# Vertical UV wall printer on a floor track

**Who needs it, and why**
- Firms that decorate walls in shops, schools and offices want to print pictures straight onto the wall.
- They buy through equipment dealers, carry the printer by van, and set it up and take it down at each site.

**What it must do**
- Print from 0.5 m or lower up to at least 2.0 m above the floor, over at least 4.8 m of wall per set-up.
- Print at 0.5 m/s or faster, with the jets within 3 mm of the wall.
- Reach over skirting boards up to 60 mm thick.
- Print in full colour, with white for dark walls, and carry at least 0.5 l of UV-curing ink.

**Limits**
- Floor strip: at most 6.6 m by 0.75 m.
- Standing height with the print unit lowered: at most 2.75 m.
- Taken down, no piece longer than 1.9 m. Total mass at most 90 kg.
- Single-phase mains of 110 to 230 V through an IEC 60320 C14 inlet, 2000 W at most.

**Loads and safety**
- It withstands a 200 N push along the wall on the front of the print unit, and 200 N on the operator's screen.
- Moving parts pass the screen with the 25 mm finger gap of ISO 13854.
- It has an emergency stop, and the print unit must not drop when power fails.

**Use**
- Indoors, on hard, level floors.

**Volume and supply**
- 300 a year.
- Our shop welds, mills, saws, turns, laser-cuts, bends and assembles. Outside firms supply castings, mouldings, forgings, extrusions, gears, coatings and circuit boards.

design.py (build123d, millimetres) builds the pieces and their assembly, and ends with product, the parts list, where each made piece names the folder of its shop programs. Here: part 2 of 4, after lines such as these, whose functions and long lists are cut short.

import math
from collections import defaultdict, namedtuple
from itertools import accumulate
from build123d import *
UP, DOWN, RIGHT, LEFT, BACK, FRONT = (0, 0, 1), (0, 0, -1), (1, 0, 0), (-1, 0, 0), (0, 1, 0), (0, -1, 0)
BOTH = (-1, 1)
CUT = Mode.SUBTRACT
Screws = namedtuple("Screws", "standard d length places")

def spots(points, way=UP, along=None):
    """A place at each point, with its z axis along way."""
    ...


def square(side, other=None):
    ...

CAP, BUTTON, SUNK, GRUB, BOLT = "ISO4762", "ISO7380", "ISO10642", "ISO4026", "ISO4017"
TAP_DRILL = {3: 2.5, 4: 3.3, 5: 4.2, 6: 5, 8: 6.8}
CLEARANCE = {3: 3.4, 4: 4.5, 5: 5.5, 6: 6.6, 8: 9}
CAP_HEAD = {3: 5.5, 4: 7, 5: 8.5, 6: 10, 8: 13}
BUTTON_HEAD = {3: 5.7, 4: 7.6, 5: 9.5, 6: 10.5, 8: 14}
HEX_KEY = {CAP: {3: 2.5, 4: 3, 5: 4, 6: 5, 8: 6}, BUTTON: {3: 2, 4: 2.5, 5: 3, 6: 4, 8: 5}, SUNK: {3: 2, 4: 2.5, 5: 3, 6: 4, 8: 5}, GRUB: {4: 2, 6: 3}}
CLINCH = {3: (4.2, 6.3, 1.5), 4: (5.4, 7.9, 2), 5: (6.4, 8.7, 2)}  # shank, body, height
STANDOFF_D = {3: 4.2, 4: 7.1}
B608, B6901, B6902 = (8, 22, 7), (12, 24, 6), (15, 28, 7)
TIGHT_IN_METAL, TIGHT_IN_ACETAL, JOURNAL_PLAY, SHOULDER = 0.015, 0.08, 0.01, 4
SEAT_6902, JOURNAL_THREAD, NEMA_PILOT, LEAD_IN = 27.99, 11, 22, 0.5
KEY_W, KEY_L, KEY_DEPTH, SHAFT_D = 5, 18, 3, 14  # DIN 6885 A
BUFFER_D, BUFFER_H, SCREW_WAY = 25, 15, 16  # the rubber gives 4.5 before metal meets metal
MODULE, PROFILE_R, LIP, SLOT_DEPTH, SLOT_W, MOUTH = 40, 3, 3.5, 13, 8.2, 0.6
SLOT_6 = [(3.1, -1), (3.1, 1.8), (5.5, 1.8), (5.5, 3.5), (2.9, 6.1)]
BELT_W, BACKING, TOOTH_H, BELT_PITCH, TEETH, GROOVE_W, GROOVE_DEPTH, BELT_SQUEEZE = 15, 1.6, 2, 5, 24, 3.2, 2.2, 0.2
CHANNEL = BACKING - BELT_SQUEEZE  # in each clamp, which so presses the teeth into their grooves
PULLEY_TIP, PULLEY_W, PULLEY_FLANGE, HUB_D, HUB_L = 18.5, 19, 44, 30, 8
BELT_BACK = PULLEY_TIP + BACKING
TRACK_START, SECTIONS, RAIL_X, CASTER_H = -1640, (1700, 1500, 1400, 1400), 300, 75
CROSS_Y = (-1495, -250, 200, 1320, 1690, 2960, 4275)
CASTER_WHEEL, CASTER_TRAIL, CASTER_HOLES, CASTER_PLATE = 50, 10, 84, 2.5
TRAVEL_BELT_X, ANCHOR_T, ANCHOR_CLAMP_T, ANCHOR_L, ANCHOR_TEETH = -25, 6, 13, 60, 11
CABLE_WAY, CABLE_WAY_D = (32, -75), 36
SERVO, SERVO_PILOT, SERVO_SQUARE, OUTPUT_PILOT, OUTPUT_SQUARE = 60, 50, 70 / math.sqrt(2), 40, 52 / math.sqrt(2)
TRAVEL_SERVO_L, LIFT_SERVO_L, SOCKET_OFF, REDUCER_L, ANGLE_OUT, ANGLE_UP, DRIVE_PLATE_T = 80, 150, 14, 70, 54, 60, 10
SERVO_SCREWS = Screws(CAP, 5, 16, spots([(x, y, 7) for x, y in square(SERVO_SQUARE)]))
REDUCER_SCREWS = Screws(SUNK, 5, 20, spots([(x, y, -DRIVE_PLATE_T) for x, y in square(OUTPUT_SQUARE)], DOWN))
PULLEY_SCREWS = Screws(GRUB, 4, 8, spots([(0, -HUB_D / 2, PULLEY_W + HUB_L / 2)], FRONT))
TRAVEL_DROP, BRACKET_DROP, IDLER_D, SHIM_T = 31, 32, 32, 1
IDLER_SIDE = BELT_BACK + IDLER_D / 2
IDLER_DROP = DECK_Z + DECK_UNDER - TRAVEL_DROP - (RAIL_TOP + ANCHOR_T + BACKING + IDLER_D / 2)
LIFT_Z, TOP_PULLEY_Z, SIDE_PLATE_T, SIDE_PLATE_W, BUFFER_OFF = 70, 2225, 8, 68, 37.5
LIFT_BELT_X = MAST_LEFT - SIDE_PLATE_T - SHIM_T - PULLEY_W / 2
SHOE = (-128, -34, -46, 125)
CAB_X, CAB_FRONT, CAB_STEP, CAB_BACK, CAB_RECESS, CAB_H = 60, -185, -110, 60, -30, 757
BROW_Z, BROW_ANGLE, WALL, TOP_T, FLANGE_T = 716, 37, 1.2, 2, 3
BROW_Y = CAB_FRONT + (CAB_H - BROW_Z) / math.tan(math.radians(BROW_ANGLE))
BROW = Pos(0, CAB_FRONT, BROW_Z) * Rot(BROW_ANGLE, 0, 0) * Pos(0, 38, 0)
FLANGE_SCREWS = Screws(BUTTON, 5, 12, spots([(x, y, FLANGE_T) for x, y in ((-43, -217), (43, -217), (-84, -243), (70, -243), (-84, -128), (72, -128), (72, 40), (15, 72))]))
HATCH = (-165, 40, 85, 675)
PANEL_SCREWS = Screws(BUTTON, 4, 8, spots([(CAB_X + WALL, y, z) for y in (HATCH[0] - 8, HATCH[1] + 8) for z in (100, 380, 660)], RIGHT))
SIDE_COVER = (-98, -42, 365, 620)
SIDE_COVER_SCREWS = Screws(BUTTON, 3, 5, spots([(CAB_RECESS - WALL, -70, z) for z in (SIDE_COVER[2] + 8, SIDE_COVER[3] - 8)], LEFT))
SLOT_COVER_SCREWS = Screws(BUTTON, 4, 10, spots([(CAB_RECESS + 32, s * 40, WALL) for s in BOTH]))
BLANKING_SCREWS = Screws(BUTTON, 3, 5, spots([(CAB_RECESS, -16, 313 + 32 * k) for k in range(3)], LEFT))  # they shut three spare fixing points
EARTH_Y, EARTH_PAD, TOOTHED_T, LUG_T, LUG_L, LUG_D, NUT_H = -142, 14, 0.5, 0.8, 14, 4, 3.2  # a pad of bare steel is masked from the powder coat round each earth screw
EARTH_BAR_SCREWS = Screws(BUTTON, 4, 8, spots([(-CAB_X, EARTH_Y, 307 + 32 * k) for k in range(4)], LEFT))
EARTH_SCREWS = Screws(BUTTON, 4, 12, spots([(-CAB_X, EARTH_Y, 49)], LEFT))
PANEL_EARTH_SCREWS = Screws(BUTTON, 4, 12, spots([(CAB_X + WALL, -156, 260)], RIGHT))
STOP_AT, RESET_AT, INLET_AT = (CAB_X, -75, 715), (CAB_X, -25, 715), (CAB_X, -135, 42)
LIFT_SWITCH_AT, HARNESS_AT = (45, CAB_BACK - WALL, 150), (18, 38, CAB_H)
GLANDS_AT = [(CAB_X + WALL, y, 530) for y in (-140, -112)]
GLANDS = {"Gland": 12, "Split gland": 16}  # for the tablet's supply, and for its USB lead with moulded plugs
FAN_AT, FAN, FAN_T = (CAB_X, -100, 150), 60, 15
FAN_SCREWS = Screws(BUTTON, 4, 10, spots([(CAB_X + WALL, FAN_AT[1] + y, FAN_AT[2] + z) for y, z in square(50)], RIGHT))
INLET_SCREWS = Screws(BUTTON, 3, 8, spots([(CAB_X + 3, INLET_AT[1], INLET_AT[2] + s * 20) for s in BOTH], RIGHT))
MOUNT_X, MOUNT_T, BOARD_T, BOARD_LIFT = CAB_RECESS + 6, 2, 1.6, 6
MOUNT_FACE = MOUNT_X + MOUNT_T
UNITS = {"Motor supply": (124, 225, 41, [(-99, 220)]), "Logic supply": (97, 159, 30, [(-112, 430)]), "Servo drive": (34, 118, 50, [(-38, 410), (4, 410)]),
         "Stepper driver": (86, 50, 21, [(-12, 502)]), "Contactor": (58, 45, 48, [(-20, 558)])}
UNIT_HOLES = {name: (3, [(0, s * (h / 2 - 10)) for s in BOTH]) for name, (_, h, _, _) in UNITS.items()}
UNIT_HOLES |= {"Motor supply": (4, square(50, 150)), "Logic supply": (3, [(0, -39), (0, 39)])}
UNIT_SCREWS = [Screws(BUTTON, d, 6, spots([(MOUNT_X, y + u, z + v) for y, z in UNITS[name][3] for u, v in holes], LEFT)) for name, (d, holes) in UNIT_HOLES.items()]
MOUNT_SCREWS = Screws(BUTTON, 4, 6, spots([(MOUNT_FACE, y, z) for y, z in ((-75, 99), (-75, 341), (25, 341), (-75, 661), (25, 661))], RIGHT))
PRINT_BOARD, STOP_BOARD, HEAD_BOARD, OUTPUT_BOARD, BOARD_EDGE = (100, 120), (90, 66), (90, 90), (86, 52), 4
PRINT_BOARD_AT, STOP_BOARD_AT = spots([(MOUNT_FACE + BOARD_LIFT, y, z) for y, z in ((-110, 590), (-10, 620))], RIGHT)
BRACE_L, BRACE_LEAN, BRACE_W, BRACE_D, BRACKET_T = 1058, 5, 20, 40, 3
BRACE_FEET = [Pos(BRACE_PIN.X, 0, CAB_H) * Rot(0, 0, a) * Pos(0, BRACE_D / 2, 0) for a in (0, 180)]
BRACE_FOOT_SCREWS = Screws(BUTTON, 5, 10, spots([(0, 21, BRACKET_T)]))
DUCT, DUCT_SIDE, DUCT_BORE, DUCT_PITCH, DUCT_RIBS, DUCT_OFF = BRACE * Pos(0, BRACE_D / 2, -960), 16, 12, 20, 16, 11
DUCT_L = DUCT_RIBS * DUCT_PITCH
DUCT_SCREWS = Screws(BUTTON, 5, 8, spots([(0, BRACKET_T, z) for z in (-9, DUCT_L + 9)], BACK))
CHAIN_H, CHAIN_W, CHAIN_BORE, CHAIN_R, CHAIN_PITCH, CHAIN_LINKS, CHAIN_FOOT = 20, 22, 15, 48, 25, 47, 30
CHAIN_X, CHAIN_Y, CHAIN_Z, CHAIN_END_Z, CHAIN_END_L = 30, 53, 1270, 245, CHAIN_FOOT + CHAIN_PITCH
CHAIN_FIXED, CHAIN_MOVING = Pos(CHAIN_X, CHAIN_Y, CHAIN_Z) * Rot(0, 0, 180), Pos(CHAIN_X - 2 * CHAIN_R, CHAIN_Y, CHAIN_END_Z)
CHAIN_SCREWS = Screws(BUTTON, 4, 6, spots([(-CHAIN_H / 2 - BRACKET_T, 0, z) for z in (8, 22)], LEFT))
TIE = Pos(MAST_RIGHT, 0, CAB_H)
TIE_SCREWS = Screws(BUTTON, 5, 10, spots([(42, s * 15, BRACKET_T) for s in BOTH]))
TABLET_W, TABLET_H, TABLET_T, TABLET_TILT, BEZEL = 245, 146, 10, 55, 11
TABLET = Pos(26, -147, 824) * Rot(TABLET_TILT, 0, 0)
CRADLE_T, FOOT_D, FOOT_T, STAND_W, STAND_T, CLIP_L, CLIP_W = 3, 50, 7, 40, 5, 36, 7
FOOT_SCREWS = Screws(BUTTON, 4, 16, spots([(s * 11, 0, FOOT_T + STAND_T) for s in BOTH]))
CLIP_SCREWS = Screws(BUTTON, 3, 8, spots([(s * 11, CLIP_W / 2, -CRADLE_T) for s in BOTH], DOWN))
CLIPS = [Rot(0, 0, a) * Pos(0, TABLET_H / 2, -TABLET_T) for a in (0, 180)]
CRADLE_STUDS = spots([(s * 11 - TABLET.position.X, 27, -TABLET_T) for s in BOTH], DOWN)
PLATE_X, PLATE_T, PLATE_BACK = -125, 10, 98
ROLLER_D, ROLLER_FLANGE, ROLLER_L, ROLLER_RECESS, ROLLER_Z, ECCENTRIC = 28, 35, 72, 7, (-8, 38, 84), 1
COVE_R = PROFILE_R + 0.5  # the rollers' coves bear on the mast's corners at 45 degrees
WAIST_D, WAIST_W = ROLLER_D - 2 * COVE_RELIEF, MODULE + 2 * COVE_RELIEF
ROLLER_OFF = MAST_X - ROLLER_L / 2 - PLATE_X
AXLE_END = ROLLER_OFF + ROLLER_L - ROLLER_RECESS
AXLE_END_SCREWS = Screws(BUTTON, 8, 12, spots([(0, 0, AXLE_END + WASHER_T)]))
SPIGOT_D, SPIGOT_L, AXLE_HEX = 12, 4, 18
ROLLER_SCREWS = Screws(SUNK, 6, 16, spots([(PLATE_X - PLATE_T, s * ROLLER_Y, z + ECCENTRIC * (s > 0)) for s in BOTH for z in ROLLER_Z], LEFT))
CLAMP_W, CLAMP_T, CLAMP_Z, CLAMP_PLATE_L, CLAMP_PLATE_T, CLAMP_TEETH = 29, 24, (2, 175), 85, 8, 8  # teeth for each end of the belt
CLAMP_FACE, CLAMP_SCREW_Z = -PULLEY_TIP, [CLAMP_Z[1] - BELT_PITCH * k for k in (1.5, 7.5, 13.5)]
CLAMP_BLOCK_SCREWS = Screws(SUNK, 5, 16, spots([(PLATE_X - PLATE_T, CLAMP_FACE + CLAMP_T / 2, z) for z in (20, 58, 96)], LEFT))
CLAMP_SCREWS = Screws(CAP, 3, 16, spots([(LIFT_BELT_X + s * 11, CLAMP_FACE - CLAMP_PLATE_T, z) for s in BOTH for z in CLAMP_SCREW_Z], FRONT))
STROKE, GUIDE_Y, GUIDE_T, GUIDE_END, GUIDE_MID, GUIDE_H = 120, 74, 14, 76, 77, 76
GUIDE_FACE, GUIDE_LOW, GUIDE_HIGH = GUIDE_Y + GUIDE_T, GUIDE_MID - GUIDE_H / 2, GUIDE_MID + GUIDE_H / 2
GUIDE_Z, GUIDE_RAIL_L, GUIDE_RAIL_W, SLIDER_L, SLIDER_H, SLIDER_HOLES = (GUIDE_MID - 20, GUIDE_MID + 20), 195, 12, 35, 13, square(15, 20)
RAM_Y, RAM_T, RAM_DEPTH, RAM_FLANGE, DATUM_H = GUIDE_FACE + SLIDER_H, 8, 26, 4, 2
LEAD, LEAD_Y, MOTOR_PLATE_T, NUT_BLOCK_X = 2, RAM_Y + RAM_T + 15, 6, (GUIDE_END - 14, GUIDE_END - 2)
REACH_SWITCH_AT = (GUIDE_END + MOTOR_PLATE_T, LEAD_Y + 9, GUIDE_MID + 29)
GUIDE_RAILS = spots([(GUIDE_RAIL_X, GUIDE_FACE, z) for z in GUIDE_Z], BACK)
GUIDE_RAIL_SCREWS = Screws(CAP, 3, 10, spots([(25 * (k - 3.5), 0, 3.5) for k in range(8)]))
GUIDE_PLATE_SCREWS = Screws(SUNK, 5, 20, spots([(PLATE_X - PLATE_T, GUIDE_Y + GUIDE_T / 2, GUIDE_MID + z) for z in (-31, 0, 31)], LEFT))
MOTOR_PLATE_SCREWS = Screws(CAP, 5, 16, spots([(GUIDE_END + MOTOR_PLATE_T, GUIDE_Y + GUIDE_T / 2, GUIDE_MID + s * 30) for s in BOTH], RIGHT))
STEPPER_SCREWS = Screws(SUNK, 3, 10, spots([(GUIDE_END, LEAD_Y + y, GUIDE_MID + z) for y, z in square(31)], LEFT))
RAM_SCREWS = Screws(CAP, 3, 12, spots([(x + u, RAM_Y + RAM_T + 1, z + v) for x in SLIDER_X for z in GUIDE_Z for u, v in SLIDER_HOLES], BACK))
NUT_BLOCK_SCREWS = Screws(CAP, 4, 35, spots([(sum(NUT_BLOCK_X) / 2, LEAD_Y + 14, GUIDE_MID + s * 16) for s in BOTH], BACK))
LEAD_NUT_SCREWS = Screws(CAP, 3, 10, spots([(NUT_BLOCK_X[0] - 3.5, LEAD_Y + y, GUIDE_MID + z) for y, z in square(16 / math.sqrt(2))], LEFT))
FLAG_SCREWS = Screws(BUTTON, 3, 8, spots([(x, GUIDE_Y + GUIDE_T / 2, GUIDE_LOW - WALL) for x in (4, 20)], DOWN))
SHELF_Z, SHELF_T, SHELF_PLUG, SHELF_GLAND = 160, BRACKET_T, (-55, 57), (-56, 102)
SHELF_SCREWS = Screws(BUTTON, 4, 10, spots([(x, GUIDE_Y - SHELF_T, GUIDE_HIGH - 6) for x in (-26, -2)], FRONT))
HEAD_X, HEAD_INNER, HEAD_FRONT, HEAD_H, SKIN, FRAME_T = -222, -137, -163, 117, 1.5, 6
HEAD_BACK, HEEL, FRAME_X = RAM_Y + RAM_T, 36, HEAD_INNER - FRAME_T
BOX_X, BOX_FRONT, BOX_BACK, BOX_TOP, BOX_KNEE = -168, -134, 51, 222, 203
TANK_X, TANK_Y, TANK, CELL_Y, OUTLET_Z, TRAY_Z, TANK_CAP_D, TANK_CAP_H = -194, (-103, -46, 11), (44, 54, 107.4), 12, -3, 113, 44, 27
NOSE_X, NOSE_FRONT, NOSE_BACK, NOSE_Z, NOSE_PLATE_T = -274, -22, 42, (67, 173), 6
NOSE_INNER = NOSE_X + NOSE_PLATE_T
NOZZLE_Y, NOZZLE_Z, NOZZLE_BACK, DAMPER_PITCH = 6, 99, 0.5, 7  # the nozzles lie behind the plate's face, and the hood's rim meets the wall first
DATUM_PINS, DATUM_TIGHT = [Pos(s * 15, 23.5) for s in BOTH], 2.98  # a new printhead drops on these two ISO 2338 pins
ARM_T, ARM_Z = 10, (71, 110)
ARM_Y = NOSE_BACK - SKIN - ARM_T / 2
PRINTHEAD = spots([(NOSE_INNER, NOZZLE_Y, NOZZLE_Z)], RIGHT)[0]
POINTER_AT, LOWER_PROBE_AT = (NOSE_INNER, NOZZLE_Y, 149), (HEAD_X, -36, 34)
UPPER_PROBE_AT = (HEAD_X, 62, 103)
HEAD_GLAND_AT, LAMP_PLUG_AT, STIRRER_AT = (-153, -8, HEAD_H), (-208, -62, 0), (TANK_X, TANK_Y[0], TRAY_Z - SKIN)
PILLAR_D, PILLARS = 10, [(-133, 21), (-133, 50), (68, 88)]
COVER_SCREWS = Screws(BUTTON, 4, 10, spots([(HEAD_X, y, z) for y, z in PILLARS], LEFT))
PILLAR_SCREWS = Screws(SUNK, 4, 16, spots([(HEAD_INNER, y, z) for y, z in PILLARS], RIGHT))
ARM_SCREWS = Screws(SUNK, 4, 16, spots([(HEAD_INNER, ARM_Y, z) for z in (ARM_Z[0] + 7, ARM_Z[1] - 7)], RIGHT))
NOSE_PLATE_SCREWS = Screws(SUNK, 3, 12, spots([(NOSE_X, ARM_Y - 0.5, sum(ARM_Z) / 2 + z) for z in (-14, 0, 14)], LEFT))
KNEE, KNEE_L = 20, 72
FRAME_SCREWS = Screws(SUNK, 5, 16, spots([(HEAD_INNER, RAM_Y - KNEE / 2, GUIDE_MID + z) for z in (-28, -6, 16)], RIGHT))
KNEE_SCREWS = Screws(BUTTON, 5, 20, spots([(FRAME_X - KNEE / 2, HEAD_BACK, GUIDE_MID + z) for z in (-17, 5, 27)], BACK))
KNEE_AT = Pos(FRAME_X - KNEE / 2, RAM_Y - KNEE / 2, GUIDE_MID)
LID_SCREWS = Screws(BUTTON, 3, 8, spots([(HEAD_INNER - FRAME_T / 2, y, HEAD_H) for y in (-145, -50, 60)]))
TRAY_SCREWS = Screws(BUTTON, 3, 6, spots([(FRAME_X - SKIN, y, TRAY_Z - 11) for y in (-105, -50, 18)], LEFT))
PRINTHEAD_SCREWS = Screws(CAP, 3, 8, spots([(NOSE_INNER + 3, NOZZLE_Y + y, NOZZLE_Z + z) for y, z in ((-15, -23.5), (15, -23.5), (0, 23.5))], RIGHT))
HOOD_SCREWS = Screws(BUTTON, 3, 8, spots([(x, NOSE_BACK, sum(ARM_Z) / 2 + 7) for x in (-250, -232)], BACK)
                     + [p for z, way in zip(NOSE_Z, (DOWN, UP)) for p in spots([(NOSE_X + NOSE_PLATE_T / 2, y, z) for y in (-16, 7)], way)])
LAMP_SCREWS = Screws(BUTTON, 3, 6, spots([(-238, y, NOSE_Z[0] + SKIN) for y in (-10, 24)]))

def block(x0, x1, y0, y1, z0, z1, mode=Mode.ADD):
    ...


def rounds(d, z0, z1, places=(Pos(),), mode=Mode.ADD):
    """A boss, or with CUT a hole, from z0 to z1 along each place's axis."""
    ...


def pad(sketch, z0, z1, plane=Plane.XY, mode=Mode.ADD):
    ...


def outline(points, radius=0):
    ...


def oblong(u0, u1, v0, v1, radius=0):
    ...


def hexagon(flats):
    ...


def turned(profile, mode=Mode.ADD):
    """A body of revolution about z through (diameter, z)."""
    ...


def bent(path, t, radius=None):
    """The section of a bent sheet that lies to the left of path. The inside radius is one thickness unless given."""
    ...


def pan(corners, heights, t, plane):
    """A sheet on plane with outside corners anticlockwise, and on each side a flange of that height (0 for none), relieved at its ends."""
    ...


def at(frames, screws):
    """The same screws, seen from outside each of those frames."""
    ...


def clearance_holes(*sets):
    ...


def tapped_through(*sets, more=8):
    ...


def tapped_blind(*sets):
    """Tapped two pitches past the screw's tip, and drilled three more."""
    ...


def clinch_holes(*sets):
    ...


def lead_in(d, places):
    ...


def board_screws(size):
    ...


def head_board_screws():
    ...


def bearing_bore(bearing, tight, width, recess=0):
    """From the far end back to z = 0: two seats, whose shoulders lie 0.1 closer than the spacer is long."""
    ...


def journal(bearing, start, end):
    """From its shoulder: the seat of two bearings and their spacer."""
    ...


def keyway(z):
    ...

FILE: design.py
# ---------------------------------------------------------------- Cabinet and tablet mount

def make_cabinet_front():
    slope, top = math.tan(math.radians(BROW_ANGLE)), CAB_H - TOP_T
    eave = BROW_Z - TOP_T / math.cos(math.radians(BROW_ANGLE))
    ridge = CAB_FRONT + (top - eave) / slope
    with BuildPart() as p:
        pad(bent([(-CAB_X, CAB_STEP), (-CAB_X, CAB_FRONT), (CAB_X, CAB_FRONT), (CAB_X, CAB_BACK)], WALL), FLANGE_T, top)
        pad(outline([(CAB_FRONT, eave), (CAB_FRONT + 4, eave), (CAB_FRONT + 4, eave + 4 * slope - 0.2), (ridge + 0.4, top), (CAB_FRONT, top)]), -CAB_X, CAB_X, Plane.YZ, CUT)
        pad(oblong(*HATCH, 4), 0, CAB_X, Plane.YZ, CUT)
        pad(oblong(INLET_AT[1] - 24, INLET_AT[1] + 24, INLET_AT[2] - 14, INLET_AT[2] + 14, 1), 0, CAB_X, Plane.YZ, CUT)  # IEC 60320 C14 inlet module
        rounds(22.3, -WALL, 0, spots([STOP_AT], RIGHT), CUT)  # IEC 60947-5-1 22 mm mounting hole
        rounds(16.2, -WALL, 0, spots([RESET_AT], RIGHT), CUT)
        clinch_holes(PANEL_SCREWS, INLET_SCREWS)
        clearance_holes(EARTH_BAR_SCREWS, EARTH_SCREWS)
    return p.part


def make_cabinet_back():
    with BuildPart() as p:
        pad(bent([(CAB_X - WALL, CAB_BACK), (CAB_RECESS, CAB_BACK), (CAB_RECESS, CAB_STEP), (WALL - CAB_X, CAB_STEP)], WALL), FLANGE_T, CAB_H - TOP_T)
        pad(oblong(-SERVO / 2 - 2, SERVO / 2 + 2, 0, LIFT_Z + SERVO / 2 + 2, 2), CAB_RECESS, 0, Plane.YZ, CUT)  # passes over the reducer
        pad(oblong(SIDE_COVER[0] + 8, SIDE_COVER[1] - 8, SIDE_COVER[2] + 18, SIDE_COVER[3] - 18, 4), CAB_RECESS, 0, Plane.YZ, CUT)
        rounds(STANDOFF_D[4], -10, 0, MOUNT_SCREWS.places, CUT)
        rounds(8.2, 0, WALL, spots([LIFT_SWITCH_AT], BACK), CUT)
        clinch_holes(SIDE_COVER_SCREWS, BLANKING_SCREWS)
    return p.part


def make_slot_cover():
    """Shuts the cabinet's slot under the reducer"""
    with BuildPart() as p:
        pad(bent([(CAB_RECESS, LIFT_Z - SERVO / 2 - 1), (CAB_RECESS, 0), (CAB_RECESS + 20, 0)], WALL), -SERVO / 2 - 1, SERVO / 2 + 1, Plane.XZ)
        pad(oblong(CAB_RECESS + 18, CAB_RECESS + 40, -47, 47, 2), 0, WALL)
        clearance_holes(SLOT_COVER_SCREWS)
    return p.part


def top_screws():
    return at(BROW, FOOT_SCREWS), at(TIE, TIE_SCREWS), at(BRACE_FEET, BRACE_FOOT_SCREWS)


def make_cabinet_top():
    lap = TOP_T * math.tan(math.radians(BROW_ANGLE))
    eave = (CAB_FRONT - lap * math.cos(math.radians(BROW_ANGLE)), BROW_Z - lap * math.sin(math.radians(BROW_ANGLE)))
    with BuildPart() as p:
        pad(bent([(CAB_BACK, CAB_H), (BROW_Y, CAB_H), eave], TOP_T), -CAB_X, CAB_X, Plane.YZ)
        block(-CAB_X, CAB_RECESS, CAB_STEP, CAB_BACK, 0, CAB_H, CUT)
        rounds(20.2, -TOP_T, 0, spots([HARNESS_AT]), CUT)  # GX20 socket
        clinch_holes(*top_screws())
    return p.part


def make_cabinet_flange():
    gap = SERVO / 2 + 3
    with BuildPart() as p:
        pad(outline([(-95, -255), (82, -255), (82, 82), (-33, 82), (-33, gap), (-24, gap), (-24, 52), (53, 52), (53, -177), (-52, -177), (-52, -118),
                     (-24, -118), (-24, -gap), (-33, -gap), (-33, SHOE[2] - 2), (-95, SHOE[2] - 2)], 3), 0, FLANGE_T)
        clearance_holes(FLANGE_SCREWS)
    return p.part


def make_service_panel():
    with BuildPart() as p:
        pad(oblong(HATCH[0] - 16, HATCH[1] + 16, HATCH[2] - 10, HATCH[3] + 10, 5), CAB_X, CAB_X + WALL, Plane.YZ)
        with BuildSketch(Plane.YZ.offset(CAB_X)):  # air in at the fan and out at the top
            with Locations(FAN_AT[1:]):
                with GridLocations(0, 7, 1, 7):
                    SlotOverall(40, 4)
            with Locations((-62, 625)):
                with GridLocations(60, 8, 3, 5):
                    SlotOverall(50, 4)
        extrude(amount=WALL, mode=CUT)
        for d, place in zip(GLANDS.values(), spots(GLANDS_AT, RIGHT)):
            rounds(d + 0.2, -WALL, 0, [place], CUT)
        clearance_holes(PANEL_SCREWS, FAN_SCREWS, PANEL_EARTH_SCREWS)
    return p.part


def make_side_cover():
    with BuildPart() as p:
        pad(oblong(*SIDE_COVER, 5), CAB_RECESS - WALL, CAB_RECESS, Plane.YZ)
        clearance_holes(SIDE_COVER_SCREWS)
    return p.part


def make_rating_plate():
    with BuildPart() as p:
        pad(oblong(-26, 26, -110, 110, 3), 0, 0.5)
    return p.part


def cabinet_board_screws():
    return Screws(BUTTON, 3, 6, at(PRINT_BOARD_AT, board_screws(PRINT_BOARD)).places + at(STOP_BOARD_AT, board_screws(STOP_BOARD)).places)


def make_electronics_plate():
    front, back, low, high = HATCH[0] + 2, HATCH[1] - 2, HATCH[2] + 5, HATCH[3] - 5
    with BuildPart() as p:
        pad(outline([(front, low), (-35, low), (-35, 320), (back, 320), (back, high), (front, high)], 4), MOUNT_X, MOUNT_FACE, Plane.YZ)
        clearance_holes(*UNIT_SCREWS, MOUNT_SCREWS)
        rounds(STANDOFF_D[3], -12, 0, cabinet_board_screws().places, CUT)
    return p.part


def make_board(size):
    with BuildPart() as p:
        pad(oblong(-size[0] / 2, size[0] / 2, -size[1] / 2, size[1] / 2), 0, BOARD_T)
        rounds(3.2, -BOARD_T, 0, board_screws(size).places, CUT)
    return p.part


def make_tablet_foot():
    with BuildPart() as p:
        turned([(0, 0), (FOOT_D, 0), (FOOT_D, FOOT_T - 2), (FOOT_D - 4, FOOT_T), (0, FOOT_T)])
        clearance_holes(FOOT_SCREWS)
    return p.part


def make_tablet_arm():
    behind = -TABLET_T - CRADLE_T - STAND_T
    path = [BROW * Pos(0, -10, FOOT_T), BROW * Pos(0, 62, FOOT_T), TABLET * Pos(0, 2, behind), TABLET * Pos(0, 48, behind)]
    with BuildPart() as p:
        pad(bent([(k.position.Y, k.position.Z) for k in path], STAND_T), -STAND_W / 2, STAND_W / 2, Plane.YZ)
        clearance_holes(at(BROW, FOOT_SCREWS))
        rounds(CLEARANCE[4], 0, 10, [TABLET * s for s in CRADLE_STUDS], CUT)
    return p.part


def make_tablet_cradle():
    side, under, reach = TABLET_W / 2 + 0.3 + CRADLE_T, -TABLET_T - CRADLE_T, TABLET_H / 2 + CLIP_W + 1
    with BuildPart() as p:
        pad(bent([(-side, 1), (-side, under), (side, under), (side, 1)], CRADLE_T), -10, 10, Plane.XZ)
        pad(oblong(-CLIP_L / 2, CLIP_L / 2, -reach, reach, 2), under, -TABLET_T)
        pad(oblong(-50, 50, -65, 65, 10), under, -TABLET_T)
        rounds(4, 0, CRADLE_T, CRADLE_STUDS, CUT)
        clearance_holes(at(CLIPS, CLIP_SCREWS))
    return p.part


def make_tablet_clip():
    with BuildPart() as p:
        pad(outline([(0, 0), (CLIP_W, 0), (CLIP_W, TABLET_T + 2), (-3, TABLET_T + 2), (-3, TABLET_T), (0, TABLET_T)]), -CLIP_L / 2, CLIP_L / 2, Plane.YZ)
        tapped_through(CLIP_SCREWS)
    return p.part


# ---------------------------------------------------------------- Carriage

def make_carriage_plate():
    low, high, seat, ledge = ROLLER_Z[0] - 17, CLAMP_Z[1], CLAMP_FACE + CLAMP_T + 0.1, CLAMP_SCREW_Z[-1] - 4.5
    heads, out = CLAMP_FACE - CLAMP_PLATE_T - 5, HEAD_FRONT - 10
    spigots = [s * Pos(0, 0, -PLATE_T) * Rot(180, 0, 0) for s in ROLLER_SCREWS.places]
    with BuildPart() as p:
        pad(outline([(HEAD_FRONT, 0), (-95, 0), (-70, low), (70, low), (PLATE_BACK, 20), (PLATE_BACK, HEAD_H + 2), (45, HEAD_H + 2), (20, high), (-35, high),
                     (-55, HEAD_H + 2), (HEAD_FRONT, HEAD_H + 2)], 4), PLATE_X - PLATE_T, PLATE_X, Plane.YZ)
        pad(outline([(heads, CLAMP_Z[0] - 6), (seat, CLAMP_Z[0] - 6), (seat, high + 10), (out, high + 10), (out, ledge), (heads, ledge)], 5.5),
            LIFT_BELT_X - CLAMP_W / 2, PLATE_X, Plane.YZ, CUT)  # the clamp's seat, and a way for the driver
        rounds(SPIGOT_D, -SPIGOT_L - 0.5, 0, spigots, CUT)
        lead_in(SPIGOT_D, spigots)
        clearance_holes(ROLLER_SCREWS, CLAMP_BLOCK_SCREWS, GUIDE_PLATE_SCREWS)
    return p.part


def make_roller():
    """A spool that spans the mast's narrow face. Only its two coves bear, so the eccentric axles take up their wear."""
    half = [(ROLLER_FLANGE - 6, 0), (ROLLER_FLANGE, 3)]
    with BuildPart() as p:
        turned([*half, *[(d, ROLLER_L - z) for d, z in half[::-1]], *bearing_bore(B6901, TIGHT_IN_ACETAL, ROLLER_L, ROLLER_RECESS)])
        revolve(Plane.XZ * oblong(WAIST_D / 2, ROLLER_FLANGE, (ROLLER_L - WAIST_W) / 2, (ROLLER_L + WAIST_W) / 2, COVE_R), Axis.Z, mode=CUT)
    return p.part


def make_roller_axle(eccentric=0):
    """Turned by its hexagon, the eccentric axle preloads the rollers; the screw in its spigot locks it."""
    spigot = Pos(0, eccentric, 0)
    with BuildPart() as p:
        pad(hexagon(AXLE_HEX), 0, ROLLER_OFF - 1)
        turned([(0, ROLLER_OFF - 1), *journal(B6901, ROLLER_OFF, AXLE_END - 0.3)])
        rounds(SPIGOT_D - 0.04, -SPIGOT_L, 0, [spigot])
        chamfer(p.edges().sort_by(Axis.Z)[0], LEAD_IN)
        tapped_blind(AXLE_END_SCREWS, ROLLER_SCREWS._replace(places=spots([(0, eccentric, -PLATE_T)], DOWN)))
    return p.part


def make_clamp_block():
    with BuildPart() as p:
        block(LIFT_BELT_X - CLAMP_W / 2, LIFT_BELT_X + CLAMP_W / 2, CLAMP_FACE, CLAMP_FACE + CLAMP_T, *CLAMP_Z)
        with BuildSketch(Plane.XZ.offset(-CLAMP_FACE)):  # grooves for the HTD 5M teeth
            with Locations((LIFT_BELT_X, CLAMP_Z[1] - CLAMP_PLATE_L / 2)):
                with GridLocations(0, BELT_PITCH, 1, 2 * CLAMP_TEETH):
                    SlotOverall(BELT_W + 3, GROOVE_W)
        extrude(amount=-GROOVE_DEPTH, mode=CUT)
        tapped_blind(CLAMP_SCREWS, CLAMP_BLOCK_SCREWS)
    return p.part


def make_clamp_plate():
    with BuildPart() as p:
        block(LIFT_BELT_X - CLAMP_W / 2, LIFT_BELT_X + CLAMP_W / 2, CLAMP_FACE - CLAMP_PLATE_T, CLAMP_FACE, CLAMP_Z[1] - CLAMP_PLATE_L, CLAMP_Z[1])
        block(LIFT_BELT_X - 7.75, LIFT_BELT_X + 7.75, CLAMP_FACE - CHANNEL, 0, *CLAMP_Z, CUT)
        clearance_holes(CLAMP_SCREWS)
    return p.part


def make_guide_plate():
    with BuildPart() as p:
        block(PLATE_X, GUIDE_END, GUIDE_Y, GUIDE_FACE, GUIDE_LOW, GUIDE_HIGH)
        block(PLATE_X, GUIDE_END, GUIDE_FACE, GUIDE_FACE + DATUM_H, GUIDE_Z[0] + GUIDE_RAIL_W / 2, GUIDE_Z[1] - GUIDE_RAIL_W / 2)  # both rails lie against this rib
        tapped_through(at(GUIDE_RAILS, GUIDE_RAIL_SCREWS), SHELF_SCREWS)
        tapped_blind(GUIDE_PLATE_SCREWS, MOTOR_PLATE_SCREWS, FLAG_SCREWS)
    return p.part


def make_motor_plate():
    face = GUIDE_END + MOTOR_PLATE_T
    with BuildPart() as p:
        pad(oblong(GUIDE_Y - 2, LEAD_Y + 23, GUIDE_LOW, GUIDE_HIGH + 3, 3), GUIDE_END, face, Plane.YZ)
        rounds(NEMA_PILOT, -MOTOR_PLATE_T, 0, spots([(face, LEAD_Y, GUIDE_MID)], RIGHT), CUT)  # NEMA 17 pilot
        lead_in(NEMA_PILOT, spots([(face, LEAD_Y, GUIDE_MID)], RIGHT))
        rounds(8, -MOTOR_PLATE_T, 0, spots([REACH_SWITCH_AT], RIGHT), CUT)  # M8x1
        clearance_holes(MOTOR_PLATE_SCREWS, STEPPER_SCREWS)
    return p.part


def make_home_flag():
    face = LIFT_SWITCH_AT[1] + 8
    with BuildPart() as p:
        pad(bent([(GUIDE_FACE, GUIDE_LOW), (face, GUIDE_LOW), (face, 16)], WALL), -2, LIFT_SWITCH_AT[0] + 5, Plane.YZ)
        clearance_holes(FLAG_SCREWS)
    return p.part


def make_chain_bracket():
    """A shelf for the harness's socket and the head cable's gland, with a leg to the guide plate and an arm for the chain's moving end."""
    arm, leg, back = CHAIN_MOVING.position.X - CHAIN_H / 2 - SHELF_T, GUIDE_Y - SHELF_T, SHELF_GLAND[1] + 14
    left, front, bend = arm + 2 * SHELF_T + 1, CHAIN_Y - CHAIN_W / 2, leg + 2 * SHELF_T + 1
    with BuildPart() as p:
        pad(outline([(left, front), (-39, front), (-39, bend), (8, bend), (8, bend + 12), (-39, back), (left, back)]), SHELF_Z - SHELF_T, SHELF_Z)
        pad(bent([(bend, SHELF_Z), (leg, SHELF_Z), (leg, GUIDE_HIGH - 12)], SHELF_T), -35, 8, Plane.YZ)
        pad(bent([(arm, CHAIN_END_Z + CHAIN_FOOT), (arm, SHELF_Z - SHELF_T), (left, SHELF_Z - SHELF_T)], SHELF_T), -front - CHAIN_W, -front, Plane.XZ)
        rounds(20.2, 0, SHELF_Z, [Pos(*SHELF_PLUG)], CUT)  # GX20 socket
        rounds(12.2, 0, SHELF_Z, [Pos(*SHELF_GLAND)], CUT)
        clearance_holes(SHELF_SCREWS, at(CHAIN_MOVING, CHAIN_SCREWS))
    return p.part


# ---------------------------------------------------------------- Head

def make_ram():
    """An extruded channel; the lead screw runs between its flanges."""
    start = HEAD_X + SKIN + 0.5
    with BuildPart() as p:
        pad(oblong(RAM_Y, RAM_Y + RAM_DEPTH, GUIDE_LOW, GUIDE_HIGH, 1), start, GUIDE_END, Plane.YZ)
        pad(oblong(HEAD_BACK, RAM_Y + 2 * RAM_DEPTH, GUIDE_LOW + RAM_FLANGE, GUIDE_HIGH - RAM_FLANGE, 0.5), start, GUIDE_END, Plane.YZ, CUT)
        clearance_holes(RAM_SCREWS, KNEE_SCREWS)
        tapped_through(NUT_BLOCK_SCREWS)
    return p.part


def make_nut_block():
    bore = spots([(NUT_BLOCK_X[0], LEAD_Y, GUIDE_MID)], LEFT)
    with BuildPart() as p:
        block(*NUT_BLOCK_X, HEAD_BACK, LEAD_Y + 14, GUIDE_MID - 23, GUIDE_HIGH - RAM_FLANGE - 1)
        rounds(10.5, -12, 0, bore, CUT)
        lead_in(10.5, bore)
        clearance_holes(NUT_BLOCK_SCREWS)
        tapped_through(LEAD_NUT_SCREWS)
    return p.part

def make_head_frame():
    edge = SKIN + 0.3
    with BuildPart() as p:
        pad(outline([(HEAD_FRONT + edge, edge), (HEAD_BACK - HEEL - 1, edge), (RAM_Y, HEEL - RAM_T + 3), (RAM_Y, HEAD_H - SKIN), (HEAD_FRONT + edge, HEAD_H - SKIN)], 2),
            FRAME_X, HEAD_INNER, Plane.YZ)
        clearance_holes(PILLAR_SCREWS, ARM_SCREWS, FRAME_SCREWS)
        tapped_through(TRAY_SCREWS, head_board_screws())
        tapped_blind(LID_SCREWS)
    return p.part


def make_knee_block():
    """Joins the head's frame to the ram."""
    with BuildPart() as p:
        Box(KNEE, KNEE, KNEE_L)
        tapped_blind(at(KNEE_AT.inverse(), FRAME_SCREWS), at(KNEE_AT.inverse(), KNEE_SCREWS))
    return p.part


def make_head_arm():
    with BuildPart() as p:
        block(NOSE_INNER, FRAME_X, ARM_Y - ARM_T / 2, ARM_Y + ARM_T / 2, *ARM_Z)
        tapped_blind(ARM_SCREWS, NOSE_PLATE_SCREWS)
        tapped_through(HOOD_SCREWS)
    return p.part


PILLAR_L, PILLAR_THREAD = FRAME_X - HEAD_X - SKIN, 12


def make_pillar():
    ends = spots([(0, 0, PILLAR_L)]) + spots([(0, 0, 0)], DOWN)
    with BuildPart() as p:
        rounds(PILLAR_D, 0, PILLAR_L)
        chamfer(p.edges().filter_by(GeomType.CIRCLE), LEAD_IN)
        rounds(4, -PILLAR_THREAD, 0, ends, CUT)
        rounds(TAP_DRILL[4], -PILLAR_THREAD - 3, 0, ends, CUT)
    return p.part


def make_head_plate():
    with BuildPart() as p:
        pad(oblong(NOSE_FRONT, NOSE_BACK - SKIN, NOSE_Z[0] + SKIN, NOSE_Z[1] - SKIN, 2), NOSE_X, NOSE_INNER, Plane.YZ)
        pad(oblong(NOZZLE_Y - 20.2, NOZZLE_Y + 20.2, NOZZLE_Z - 14.2, NOZZLE_Z + 14.2, 3.2), NOSE_X, NOSE_INNER, Plane.YZ, CUT)
        rounds(8, -NOSE_PLATE_T, 0, spots([POINTER_AT], RIGHT), CUT)  # M8x1 for the pointer
        rounds(DATUM_TIGHT, -NOSE_PLATE_T, 0, [PRINTHEAD * pin for pin in DATUM_PINS], CUT)
        clearance_holes(NOSE_PLATE_SCREWS)
        tapped_through(PRINTHEAD_SCREWS)
        tapped_blind(HOOD_SCREWS)
    return p.part


def make_head_cover():
    deep, slim = HEAD_INNER - HEAD_X, BOX_X - HEAD_X
    sides = [((HEAD_FRONT, 0), deep), ((HEAD_BACK - HEEL, 0), deep), ((HEAD_BACK, HEEL), 0), ((HEAD_BACK, HEAD_H + 0.3), 0), ((BOX_BACK, HEAD_H + 0.3), slim),
             ((BOX_BACK, BOX_TOP), slim), ((BOX_FRONT, BOX_TOP), 0), ((BOX_FRONT, BOX_KNEE), slim), ((HEAD_FRONT, HEAD_H), deep)]
    with BuildPart() as p:
        pan([corner for corner, _ in sides], [height for _, height in sides], SKIN, Plane.YZ.offset(HEAD_X))
        block(HEAD_X, BOX_X, BOX_BACK - 4, BOX_BACK, HEAD_H + 0.3, HEAD_H + 2, CUT)  # bend relief
        block(HEAD_X, BOX_X, BOX_FRONT, BOX_FRONT + 2 * SKIN + 0.3, BOX_TOP - 2 * SKIN, BOX_TOP, CUT)
        pad(bent([(BOX_FRONT + 6, BOX_TOP), (BOX_FRONT, BOX_TOP), (BOX_FRONT, BOX_KNEE - 9)], SKIN), HEAD_X + 2 * SKIN + 1, BOX_X, Plane.YZ)
        pad(oblong(NOSE_FRONT - 1, NOSE_BACK - 0.5, NOSE_Z[0] + 0.5, NOSE_Z[1] - 0.5, 1), HEAD_X, HEAD_X + SKIN, Plane.YZ, CUT)  # comes off over the printhead
        rounds(12.2, -SKIN, 0, spots([LOWER_PROBE_AT, UPPER_PROBE_AT], LEFT), CUT)
        rounds(8.2, 0, SKIN, [Pos(LAMP_PLUG_AT)], CUT)
        rounds(15.5, -SKIN, 0, [Pos(TANK_X, y + s * CELL_Y, BOX_TOP) for y in TANK_Y for s in BOTH], CUT)
        clearance_holes(COVER_SCREWS)
    return p.part


def make_head_lid():
    front, under = HEAD_FRONT + SKIN + 0.5, HEAD_H - SKIN
    with BuildPart() as p:
        pad(bent([(BOX_X, BOX_TOP), (BOX_X, under), (HEAD_INNER + 0.5, under)], SKIN), -BOX_BACK, -front, Plane.XZ)
        pad(outline([(front, HEAD_H + 6), (BOX_FRONT, BOX_KNEE), (BOX_FRONT, BOX_TOP), (front, BOX_TOP)]), BOX_X, BOX_X + SKIN, Plane.YZ, CUT)
        pad(outline([(BOX_X + 5, BOX_BACK), (HEAD_INNER + 0.5, BOX_BACK), (HEAD_INNER + 0.5, HEAD_BACK), (HEAD_X + SKIN + 0.3, HEAD_BACK),
                     (HEAD_X + SKIN + 0.3, BOX_BACK + SKIN), (BOX_X + 5, BOX_BACK + SKIN)]), under, HEAD_H)
        rounds(12.2, -SKIN, 0, spots([HEAD_GLAND_AT]), CUT)
        clearance_holes(LID_SCREWS)
    return p.part


def make_tank_tray():
    lip = TANK_X - TANK[0] / 2 - 0.5
    with BuildPart() as p:
        pad(bent([(FRAME_X, TRAY_Z - 16), (FRAME_X, TRAY_Z), (lip, TRAY_Z), (lip, TRAY_Z + 14)], SKIN), -30, 126, Plane.XZ)
        pad(oblong(HEAD_GLAND_AT[0] - 10, HEAD_INNER, HEAD_GLAND_AT[1] - 11, HEAD_GLAND_AT[1] + 11, 2), 0, TRAY_Z, mode=CUT)
        rounds(6.2, TRAY_Z - SKIN, TRAY_Z, [Pos(TANK_X, y + s * CELL_Y) for y in TANK_Y for s in BOTH], CUT)
        rounds(5, TRAY_Z - SKIN, TRAY_Z, [Pos(TANK_X + 16, y) for y in TANK_Y], CUT)
        clearance_holes(TRAY_SCREWS)
    return p.part


def make_nose_hood():
    with BuildPart() as p:
        pad(bent([(NOSE_FRONT, NOSE_Z[0]), (NOSE_BACK, NOSE_Z[0]), (NOSE_BACK, NOSE_Z[1]), (NOSE_FRONT, NOSE_Z[1])], SKIN), NOSE_X - 0.5, HEAD_X - 0.5, Plane.YZ)
        clearance_holes(HOOD_SCREWS, LAMP_SCREWS)
    return p.part


# ---------------------------------------------------------------- Standard parts

def make_screw(standard, d, length):
    top = {CAP: d, BUTTON: 0.55 * d}.get(standard, 0)
    with BuildPart() as p:
        turned([(0, -length), (0.8 * d, -length), (d, 0.1 * d - length), (d, 0), (0, 0)])
        if standard == CAP:
            turned([(0, 0), (CAP_HEAD[d], 0), (CAP_HEAD[d], 0.9 * d), (0.9 * CAP_HEAD[d], d), (0, d)])
        elif standard == BUTTON:
            turned([(0, 0), (BUTTON_HEAD[d], 0), (BUTTON_HEAD[d], 0.15 * top), (0.8 * BUTTON_HEAD[d], 0.62 * top), (0.45 * BUTTON_HEAD[d], top), (0, top)])
        elif standard == SUNK:
            turned([(0, -0.62 * d), (d, -0.62 * d), (2.24 * d, 0), (0, 0)])
        if standard == BOLT:
            pad(hexagon(CAP_HEAD[d]), 0, 2 * d / 3)
        else:
            pad(hexagon(HEX_KEY[standard][d]), top - (0.35 if standard == BUTTON else 0.5) * d, top, mode=CUT)
    return p.part


def make_nut(d, flats, height):
    with BuildPart() as p:
        pad(hexagon(flats), 0, height)
        rounds(d, 0, height, mode=CUT)
    return p.part


def make_ring(bore, outside, height):
    with BuildPart() as p:
        turned([(bore, 0), (outside, 0), (outside, height), (bore, height)])
    return p.part


def make_slot_nut(d):
    """Its origin lies in the profile's face, and x runs along the slot. Its spring ball bears on the slot's floor and keeps it in place."""
    half = [(2.9, -0.6), (2.9, -1.8), (4.8, -1.8), (4.8, -3.4), (3.2, -5)] if d == 5 else [(3.9, -1), (3.9, -LIP), (8, -LIP), (8, -8.5)]
    with BuildPart() as p:
        pad(outline(half + [(-u, v) for u, v in half[::-1]]), -d - 1, d + 1, Plane.YZ)
        rounds(d, -9, 0, mode=CUT)
        rounds(2.4, -(SLOT_6[-1][1] if d == 5 else SLOT_DEPTH), half[-1][1], [Pos(0.75 * d + 0.7, 0)])
    return p.part


def make_clinch_nut(d):
    shank, body, height = CLINCH[d]
    with BuildPart() as p:
        turned([(d, -0.9), (shank, -0.9), (shank, 0), (body, 0), (body, height), (d, height)])
    return p.part


def make_stud():
    with BuildPart() as p:
        turned([(0, 0), (4, 0), (4, 11.5), (3.1, 12), (0, 12)])
    return p.part


def make_dowel(d, length):
    with BuildPart() as p:
        rounds(d, 0, length)
        chamfer(p.edges().filter_by(GeomType.CIRCLE), d / 10)
    return p.part


def make_earth_lug():
    with BuildPart() as p:
        rounds(8, 0, LUG_T)
        block(0, LUG_L, -LUG_D / 2, LUG_D / 2, 0, LUG_T)
        rounds(LUG_D, LUG_L / 2, LUG_L, spots([(0, 0, LUG_D / 2 + 0.1)], RIGHT))
        rounds(4.3, 0, LUG_T, mode=CUT)
    return p.part


def make_lock_nut():
    with BuildPart() as p:
        add(make_nut(8, 13, 6.8))
        turned([(8, 6.8), (12.2, 6.8), (10.4, 9.2), (8, 9.2)])
    return p.part


def make_knob(d):
    with BuildPart() as p:
        turned([(0, -8), (5, -8), (5, 0), (10, 0), (10, 5), (d, 5), (d, 9), (d - 2, 10), (0, 10)])
        with PolarLocations(d / 2, 20):
            Cylinder(0.6, 30, mode=CUT)
    return p.part


def make_inner_ring(bore, outside, width):
    return make_ring(bore, bore + 0.32 * (outside - bore), width)


def make_outer_ring(bore, outside, width):
    seal, race = bore + 0.32 * (outside - bore) + 0.1, outside - 0.32 * (outside - bore)
    with BuildPart() as p:
        turned([(race, 0), (outside, 0), (outside, width), (race, width), (race, width - 0.3), (seal, width - 0.3), (seal, 0.3), (race, 0.3)])
    return p.part


def make_key():
    with BuildPart() as p:
        with BuildSketch(Plane.ZX):
            SlotOverall(KEY_L, KEY_W)
        extrude(amount=KEY_W)
    return p.part


def make_buffer():
    with BuildPart() as p:
        turned([(8.1, 0), (BUFFER_D, 0), (BUFFER_D, BUFFER_H - 1), (BUFFER_D - 2, BUFFER_H), (8.1, BUFFER_H)])
    return p.part


# ---------------------------------------------------------------- Bought units

CASTER_AXLE = spots([(0, -CASTER_TRAIL, CASTER_WHEEL / 2 - CASTER_H)], RIGHT)


def make_caster_fork():
    axle_z = CASTER_WHEEL / 2 - CASTER_H
    with BuildPart() as p:
        pad(outline([(-32, -8), (30, -8), (28, -30), (-2, axle_z - 7), (-18, axle_z - 7), (-22, -24), (-32, -18)], 3), -15, 15, Plane.YZ)
        block(-12.5, 12.5, -40, 40, -70, -10.5, CUT)
        pad(oblong(-19, 19, -49, 49, 4), -CASTER_PLATE, 0)
        rounds(36, -8, 0)
        rounds(6, -15, 15, CASTER_AXLE)
        for a, b in ((-18, -15), (15, 18)):
            rounds(12, a, b, CASTER_AXLE)
        block(-17, -15, -CASTER_TRAIL, 38, axle_z - 5, axle_z + 5)  # the brake lever and its knob
        rounds(22, -22, -10, spots([(0, 38, axle_z)], RIGHT))
        rounds(CLEARANCE[6], -CASTER_PLATE, 0, [Pos(0, s * CASTER_HOLES / 2) for s in BOTH], CUT)
    return p.part


def make_caster_wheel():
    half = [(6.1, 12.3), (16, 12.3), (18, 8), (34, 8), (36, 11), (CASTER_WHEEL - 5, 11), (CASTER_WHEEL, 7)]
    with BuildPart() as p:
        turned(half + [(d, -z) for d, z in half[::-1]])
    return p.part


def make_travel_belt():
    """The straight run with its loose tail; z = 0 is the top of the anchors."""
    near = CROSS_Y[0] - MODULE - 8
    with BuildPart() as p:
        pad(bent([(near - 36, -24), (near, 0), (CROSS_Y[-1] + MODULE, 0)], BACKING, 15), -BELT_W / 2, BELT_W / 2, Plane.YZ)
        with Locations((0, CROSS_Y[0]), (0, CROSS_Y[-1])):  # the teeth that lie in the anchors' grooves
            with GridLocations(0, BELT_PITCH, 1, ANCHOR_TEETH):
                Box(BELT_W, GROOVE_W, TOOTH_H, align=(Align.CENTER, Align.CENTER, Align.MAX))
    return p.part


def make_belt_loop():
    """The bight of the travel belt that the idlers lift over the pulley."""
    with BuildPart() as p:
        with BuildSketch():
            with Locations((0, -IDLER_DROP)):
                Rectangle(2 * BELT_BACK, IDLER_DROP, align=(Align.CENTER, Align.MIN))
            Circle(BELT_BACK)
            Rectangle(2 * PULLEY_TIP, IDLER_DROP, align=(Align.CENTER, Align.MAX), mode=CUT)
            Circle(PULLEY_TIP, mode=CUT)
        extrude(amount=BELT_W / 2, both=True)
        with BuildSketch():
            with Locations(*[(s * IDLER_SIDE, -IDLER_DROP) for s in BOTH]):
                Circle(IDLER_D / 2 + BACKING)
                Circle(IDLER_D / 2, mode=CUT)
            with Locations((0, -IDLER_DROP)):
                Rectangle(2 * IDLER_SIDE - 8, IDLER_D / 2, align=(Align.CENTER, Align.MAX), mode=Mode.INTERSECT)
        extrude(amount=BELT_W / 2, both=True)
    return p.part


def make_lift_belt():
    span = TOP_PULLEY_Z - LIFT_Z
    with BuildPart() as p:
        with BuildSketch():
            with Locations((0, span / 2)):
                SlotCenterToCenter(span, 2 * BELT_BACK, rotation=90)
                SlotCenterToCenter(span, 2 * PULLEY_TIP, rotation=90, mode=CUT)
        extrude(amount=BELT_W / 2, both=True)
    return p.part


def make_pulley(driven):
    rim = [(PULLEY_FLANGE, 0), (PULLEY_FLANGE, 1), (2 * PULLEY_TIP, 1), (2 * PULLEY_TIP, PULLEY_W - 1), (PULLEY_FLANGE, PULLEY_W - 1), (PULLEY_FLANGE, PULLEY_W)]
    hub = [(HUB_D, PULLEY_W), (HUB_D, PULLEY_W + HUB_L), (SHAFT_D, PULLEY_W + HUB_L), (SHAFT_D, 0)]
    with BuildPart() as p:
        turned(rim + (hub if driven else bearing_bore(B608, TIGHT_IN_METAL, PULLEY_W)))
        rounds(3.2, 1, PULLEY_W - 1, PolarLocations(PULLEY_TIP - 0.6, TEETH).locations, CUT)
        if driven:
            block(-KEY_W / 2, KEY_W / 2, 0, SHAFT_D / 2 + 2.3, 0, PULLEY_W + HUB_L, CUT)
            tapped_through(PULLEY_SCREWS, more=2)
    return p.part


def make_servo(length):
    """Stator, encoder cap and two sockets; the longer one also holds the brake. The flange is at z = 0."""
    with BuildPart() as p:
        pad(oblong(-SERVO / 2, SERVO / 2, -SERVO / 2, SERVO / 2, 3), 0, length - 20)
        for x, y in square(SERVO):
            pad(oblong(x - 11, x + 11, y - 11, y + 11, 5), 7, length, mode=CUT)
        rounds(54, length - 20, length)
        rounds(SERVO_PILOT - 0.04, -3, 0)
        rounds(12, length, length + 8, [Pos(0, s * SOCKET_OFF) for s in BOTH])
        rounds(SHAFT_D + 0.1, -3, length - 24, mode=CUT)
        rounds(31, 12, length - 34, mode=CUT)
        clearance_holes(SERVO_SCREWS)
    return p.part


def make_servo_rotor(length):
    with BuildPart() as p:
        rounds(SHAFT_D, -26, length - 25)
        rounds(30, 12.1, length - 34.1)
    return p.part


TRAVEL_INPUT, LIFT_INPUT = Pos(0, 0, REDUCER_L), Pos(0, ANGLE_UP, ANGLE_OUT) * Rot(-90, 0, 0)


def make_reducer(angled):
    """The output face is at z = 0. The lift's reducer takes its motor at a right angle."""
    inlet = LIFT_INPUT if angled else TRAVEL_INPUT
    flange = oblong(-SERVO / 2, SERVO / 2, -SERVO / 2, SERVO / 2, 3)
    with BuildPart() as p:
        rounds(SERVO - 1, 0, 48)
        rounds(OUTPUT_PILOT - 0.04, -3, 0)
        if angled:
            pad(flange, 0, 20)
        pad(flange, -ANGLE_UP - SERVO / 2 if angled else -23, 0, Plane(inlet))
        rounds(24.1, -3, 12, mode=CUT)
        rounds(44.2, 12, 38, mode=CUT)
        rounds(SERVO_PILOT, -3.5, 0, [inlet], CUT)
        rounds(32.1, -ANGLE_UP if angled else -32, 0, [inlet], CUT)
        tapped_through(REDUCER_SCREWS, at(inlet, SERVO_SCREWS), more=1.5)
    return p.part


def make_reducer_input(angled):
    with BuildPart() as p:
        rounds(32, 0.1 - ANGLE_UP if angled else -32, -5)
        rounds(SHAFT_D, -27, 0, mode=CUT)
    return p.part


TRAVEL_KEY = -DRIVE_PLATE_T - SHIM_T - 13


def make_reducer_output(hollow):
    with BuildPart() as p:
        rounds(44, 12.1, 37.9)
        rounds(24, -5, 13)
        if hollow:
            rounds(SHAFT_D, -5, 27, mode=CUT)
            block(-KEY_W / 2, KEY_W / 2, 0, SHAFT_D / 2 + 2.3, -5, 27, CUT)
        else:
            rounds(SHAFT_D - 0.02, -38, 0)
            keyway(TRAVEL_KEY)
    return p.part


def make_guide_rail():
    with BuildPart() as p:
        block(-GUIDE_RAIL_L / 2, GUIDE_RAIL_L / 2, -GUIDE_RAIL_W / 2, GUIDE_RAIL_W / 2, 0, 8)
        rounds(2.4, -GUIDE_RAIL_L, GUIDE_RAIL_L, spots([(0, s * 6, 5.5) for s in BOTH], RIGHT), CUT)
        clearance_holes(GUIDE_RAIL_SCREWS)
        rounds(6, 0, 5, GUIDE_RAIL_SCREWS.places, CUT)
    return p.part


def make_guide_block():
    with BuildPart() as p:
        block(-SLIDER_L / 2, SLIDER_L / 2, -13.5, 13.5, 3, SLIDER_H)
        block(-SLIDER_L, SLIDER_L, -6.05, 6.05, 0, 8.05, CUT)
        rounds(2.3, -SLIDER_L / 2, SLIDER_L / 2, spots([(0, s * 6, 5.5) for s in BOTH], RIGHT))
        rounds(3, SLIDER_H - 3.5, SLIDER_H, [Pos(x, y) for x, y in SLIDER_HOLES], CUT)
    return p.part


def make_stepper():
    with BuildPart() as p:
        block(-21, 21, -21, 21, 0, 40)
        chamfer(p.edges().filter_by(Axis.Z), 4)
        rounds(21.96, -2, 0)
        rounds(8.1, -2, 36, mode=CUT)
        rounds(3, 0, 4.5, [Pos(x, y) for x, y in square(31)], CUT)
    return p.part


def make_lead_screw():
    with BuildPart() as p:
        rounds(8, -152, 35.9)
    return p.part


def make_lead_nut():
    with BuildPart() as p:
        turned([(8, -12), (10.2, -12), (10.2, 0), (22, 0), (22, 3.5), (8, 3.5)])
        rounds(CLEARANCE[3], 0, 4, [Pos(x, y) for x, y in square(16 / math.sqrt(2))], CUT)
    return p.part


def make_unit(name):
    """A cased unit of the electronics plate, with its vents and a terminal strip at each end."""
    w, h, d, _ = UNITS[name]
    with BuildPart() as p:
        block(-w / 2, w / 2, -h / 2, h / 2, 0, d)
        for s in BOTH:
            with Locations((0, s * h / 2, d)):
                Box(w, 24, d, mode=CUT)
            rounds(5, d / 2 - 2, d / 2, [Pos(k * 9, s * (h / 2 - 6)) for k in range(-(w // 24), w // 24 + 1)], CUT)
        with Locations((0, 0, d)):
            with GridLocations(0, 10, 1, (h - 30) // 10):
                Box(w - 14, 3, 3, mode=CUT)
        rounds(UNIT_HOLES[name][0], 0, 6, [Pos(*hole) for hole in UNIT_HOLES[name][1]], CUT)
    return p.part


def make_bought_board(size):
    """A board of the print set, with its processor and its rows of sockets."""
    w, h = size
    with BuildPart() as p:
        add(make_board(size))
        block(-12, 12, -12, 12, BOARD_T, 8)
        for s in BOTH:
            block(-w / 2 + 12, w / 2 - 12, s * (h / 2 - 6) - 4, s * (h / 2 - 6) + 4, BOARD_T, 10)
            block(s * (w / 2 - 4) - 4, s * (w / 2 - 4) + 4, 10, h / 2 - 10, BOARD_T, 10)
        rounds(8, BOARD_T, 12, [Pos(x, -22) for x in (-30, -20, 20, 30)])
    return p.part


def make_fan():
    with BuildPart() as p:
        pad(oblong(-FAN / 2, FAN / 2, -FAN / 2, FAN / 2, 4), 0, FAN_T)
        rounds(FAN - 3, 0, FAN_T, mode=CUT)
        rounds(26, 1, FAN_T)
        with Locations(*[Rot(0, 0, 360 * k / 7) * Pos(20, 0, 8) * Rot(40, 0, 0) for k in range(7)]):
            Box(17.5, 14, 1)
        rounds(4, 0, FAN_T, [Pos(x, y) for x, y in square(50)], CUT)
    return p.part


def make_inlet():
    with BuildPart() as p:
        pad(oblong(-28, 28, -25, 25, 4), 0, 3)
        pad(oblong(-23.5, 23.5, -13.5, 13.5, 1), -45, 0)
        pad(outline([(-20, -10), (-4, -10), (0, -6), (0, 6), (-4, 10), (-20, 10)]), -14, 3, mode=CUT)
        block(8, 20, -9, 9, 3, 6)
        rounds(CLEARANCE[3], 0, 3, [Pos(0, s * 20) for s in BOTH], CUT)
    return p.part


def make_earth_bar():
    with BuildPart() as p:
        block(-6, 6, -60, 60, 0, 10)
        rounds(4, 0, 10, [Pos(0, y) for y in (-48, -16, 16, 48)], CUT)
    return p.part


# Fittings for round panel holes, as (diameter, z) from the tail of the thread; the shoulder is at z = 0.
FITTINGS = {
    "Stop button": [(22, -32), (22, 0), (30, 0), (30, 8), (20, 8), (20, 16), (40, 16), (40, 23), (30, 28)],
    "Reset button": [(16, -24), (16, 0), (19, 0), (19, 3), (13, 3), (13, 5)],
    "Harness plug": [(20, -12), (20, 0), (24, 0), (24, 14), (19, 16), (19, 32), (15, 38)],
    "Home switch": [(8, -7), (8, 0), (13, 0), (13, 3), (8, 3), (8, 16)],
    "Limit switch": [(8, -20), (8, 0), (13, 0), (13, 3), (8, 3), (8, 18)],
    "Probe": [(12, -46), (12, 0), (15, 0), (15, 2), (12, 2), (12, 8), (10, 9)],
    "Pointer": [(8, -5.5), (8, 0), (13, 0), (13, 3), (8, 3), (8, 26)],
    "Lamp plug": [(8, -9), (8, 0), (11, 0), (11, 3), (10, 3), (10, 16)],
}


def make_fitting(name):
    profile = FITTINGS[name]
    with BuildPart() as p:
        turned([(0, profile[0][1]), *profile, (0, profile[-1][1])])
    return p.part


def make_gland():
    with BuildPart() as p:
        turned([(7, -8), (12, -8), (12, 0), (16, 0), (16, 3), (13, 3), (13, 5), (16, 5), (16, 13), (11, 17), (7, 17)])
    return p.part


def make_split_gland():
    with BuildPart() as p:
        turned([(7, -10), (16, -10), (16, 0), (22, 0), (22, 10), (18, 13), (7, 13)])
    return p.part


def make_lamp_plug():
    with BuildPart() as p:
        add(make_fitting("Lamp plug"))
        rounds(7, 0, 16, spots([(0, 0, 11)], FRONT))
    return p.part


def make_deck_grommet():
    with BuildPart() as p:
        turned([(0, -6), (CABLE_WAY_D - 1, -6), (CABLE_WAY_D + 0.4, -5), (CABLE_WAY_D + 0.4, 0), (CABLE_WAY_D + 4, 0), (CABLE_WAY_D + 4, 2), (0, 2)])
        for d, x, y in ((6, 5, 0), (4.5, -5, 0), (2.5, 3, -9), (2.5, -3, -9)):
            rounds(d, -6, 2, [Pos(x, y)], CUT)
    return p.part


def make_cable_duct():
    half = DUCT_SIDE / 2
    with BuildPart() as p:
        pad(oblong(0.8 - half, half - 0.8, DUCT_OFF - half + 0.8, DUCT_OFF + half - 0.8), 0, DUCT_L)
        with BuildSketch(Plane.XZ.offset(-DUCT_OFF)):
            with Locations((0, DUCT_L / 2)):
                with GridLocations(0, DUCT_PITCH, 1, DUCT_RIBS):
                    RectangleRounded(DUCT_SIDE + 2, DUCT_PITCH - 2, 4)
        extrude(amount=half, both=True)
        for z, way in ((0, -1), (DUCT_L, 1)):
            block(-half, half, 0, DUCT_OFF, *sorted((z, z - 12 * way)))
            block(-half, half, 0, BRACKET_T, *sorted((z, z + 16 * way)))
        with Locations((0, DUCT_OFF, DUCT_L / 2)):
            Box(DUCT_BORE, DUCT_BORE, DUCT_L, mode=CUT)
        clearance_holes(DUCT_SCREWS)
    return p.part


def make_chain_end():
    """An end bracket with its first link."""
    high, wide, bore = CHAIN_H / 2, CHAIN_W / 2, CHAIN_BORE / 2
    with BuildPart() as p:
        pad(oblong(-high, high, -wide, wide, 1), 0, CHAIN_END_L)
        block(4 - high, high, -bore, bore, 0, CHAIN_FOOT, CUT)
        block(-bore, bore, -bore, bore, CHAIN_FOOT, CHAIN_END_L, CUT)
        tapped_through(CHAIN_SCREWS, more=2)
    return p.part


def screen_face():
    return oblong(BEZEL - TABLET_W / 2, TABLET_W / 2 - BEZEL, BEZEL + 3 - TABLET_H / 2, TABLET_H / 2 - BEZEL + 1)


TABLET_PLUG_Y = (-24, -56)


def make_tablet():
    with BuildPart() as p:
        pad(oblong(-TABLET_W / 2, TABLET_W / 2, -TABLET_H / 2, TABLET_H / 2, 5), -TABLET_T, 0)
        chamfer(p.edges().group_by(Axis.Z)[0], 2)
        pad(screen_face(), -1, 0, mode=CUT)
        rounds(8, 0, 16, spots([(TABLET_W / 2, y, -4.5) for y in TABLET_PLUG_Y], RIGHT))
    return p.part


def make_screen():
    with BuildPart() as p:
        pad(screen_face(), -1, 0)
    return p.part
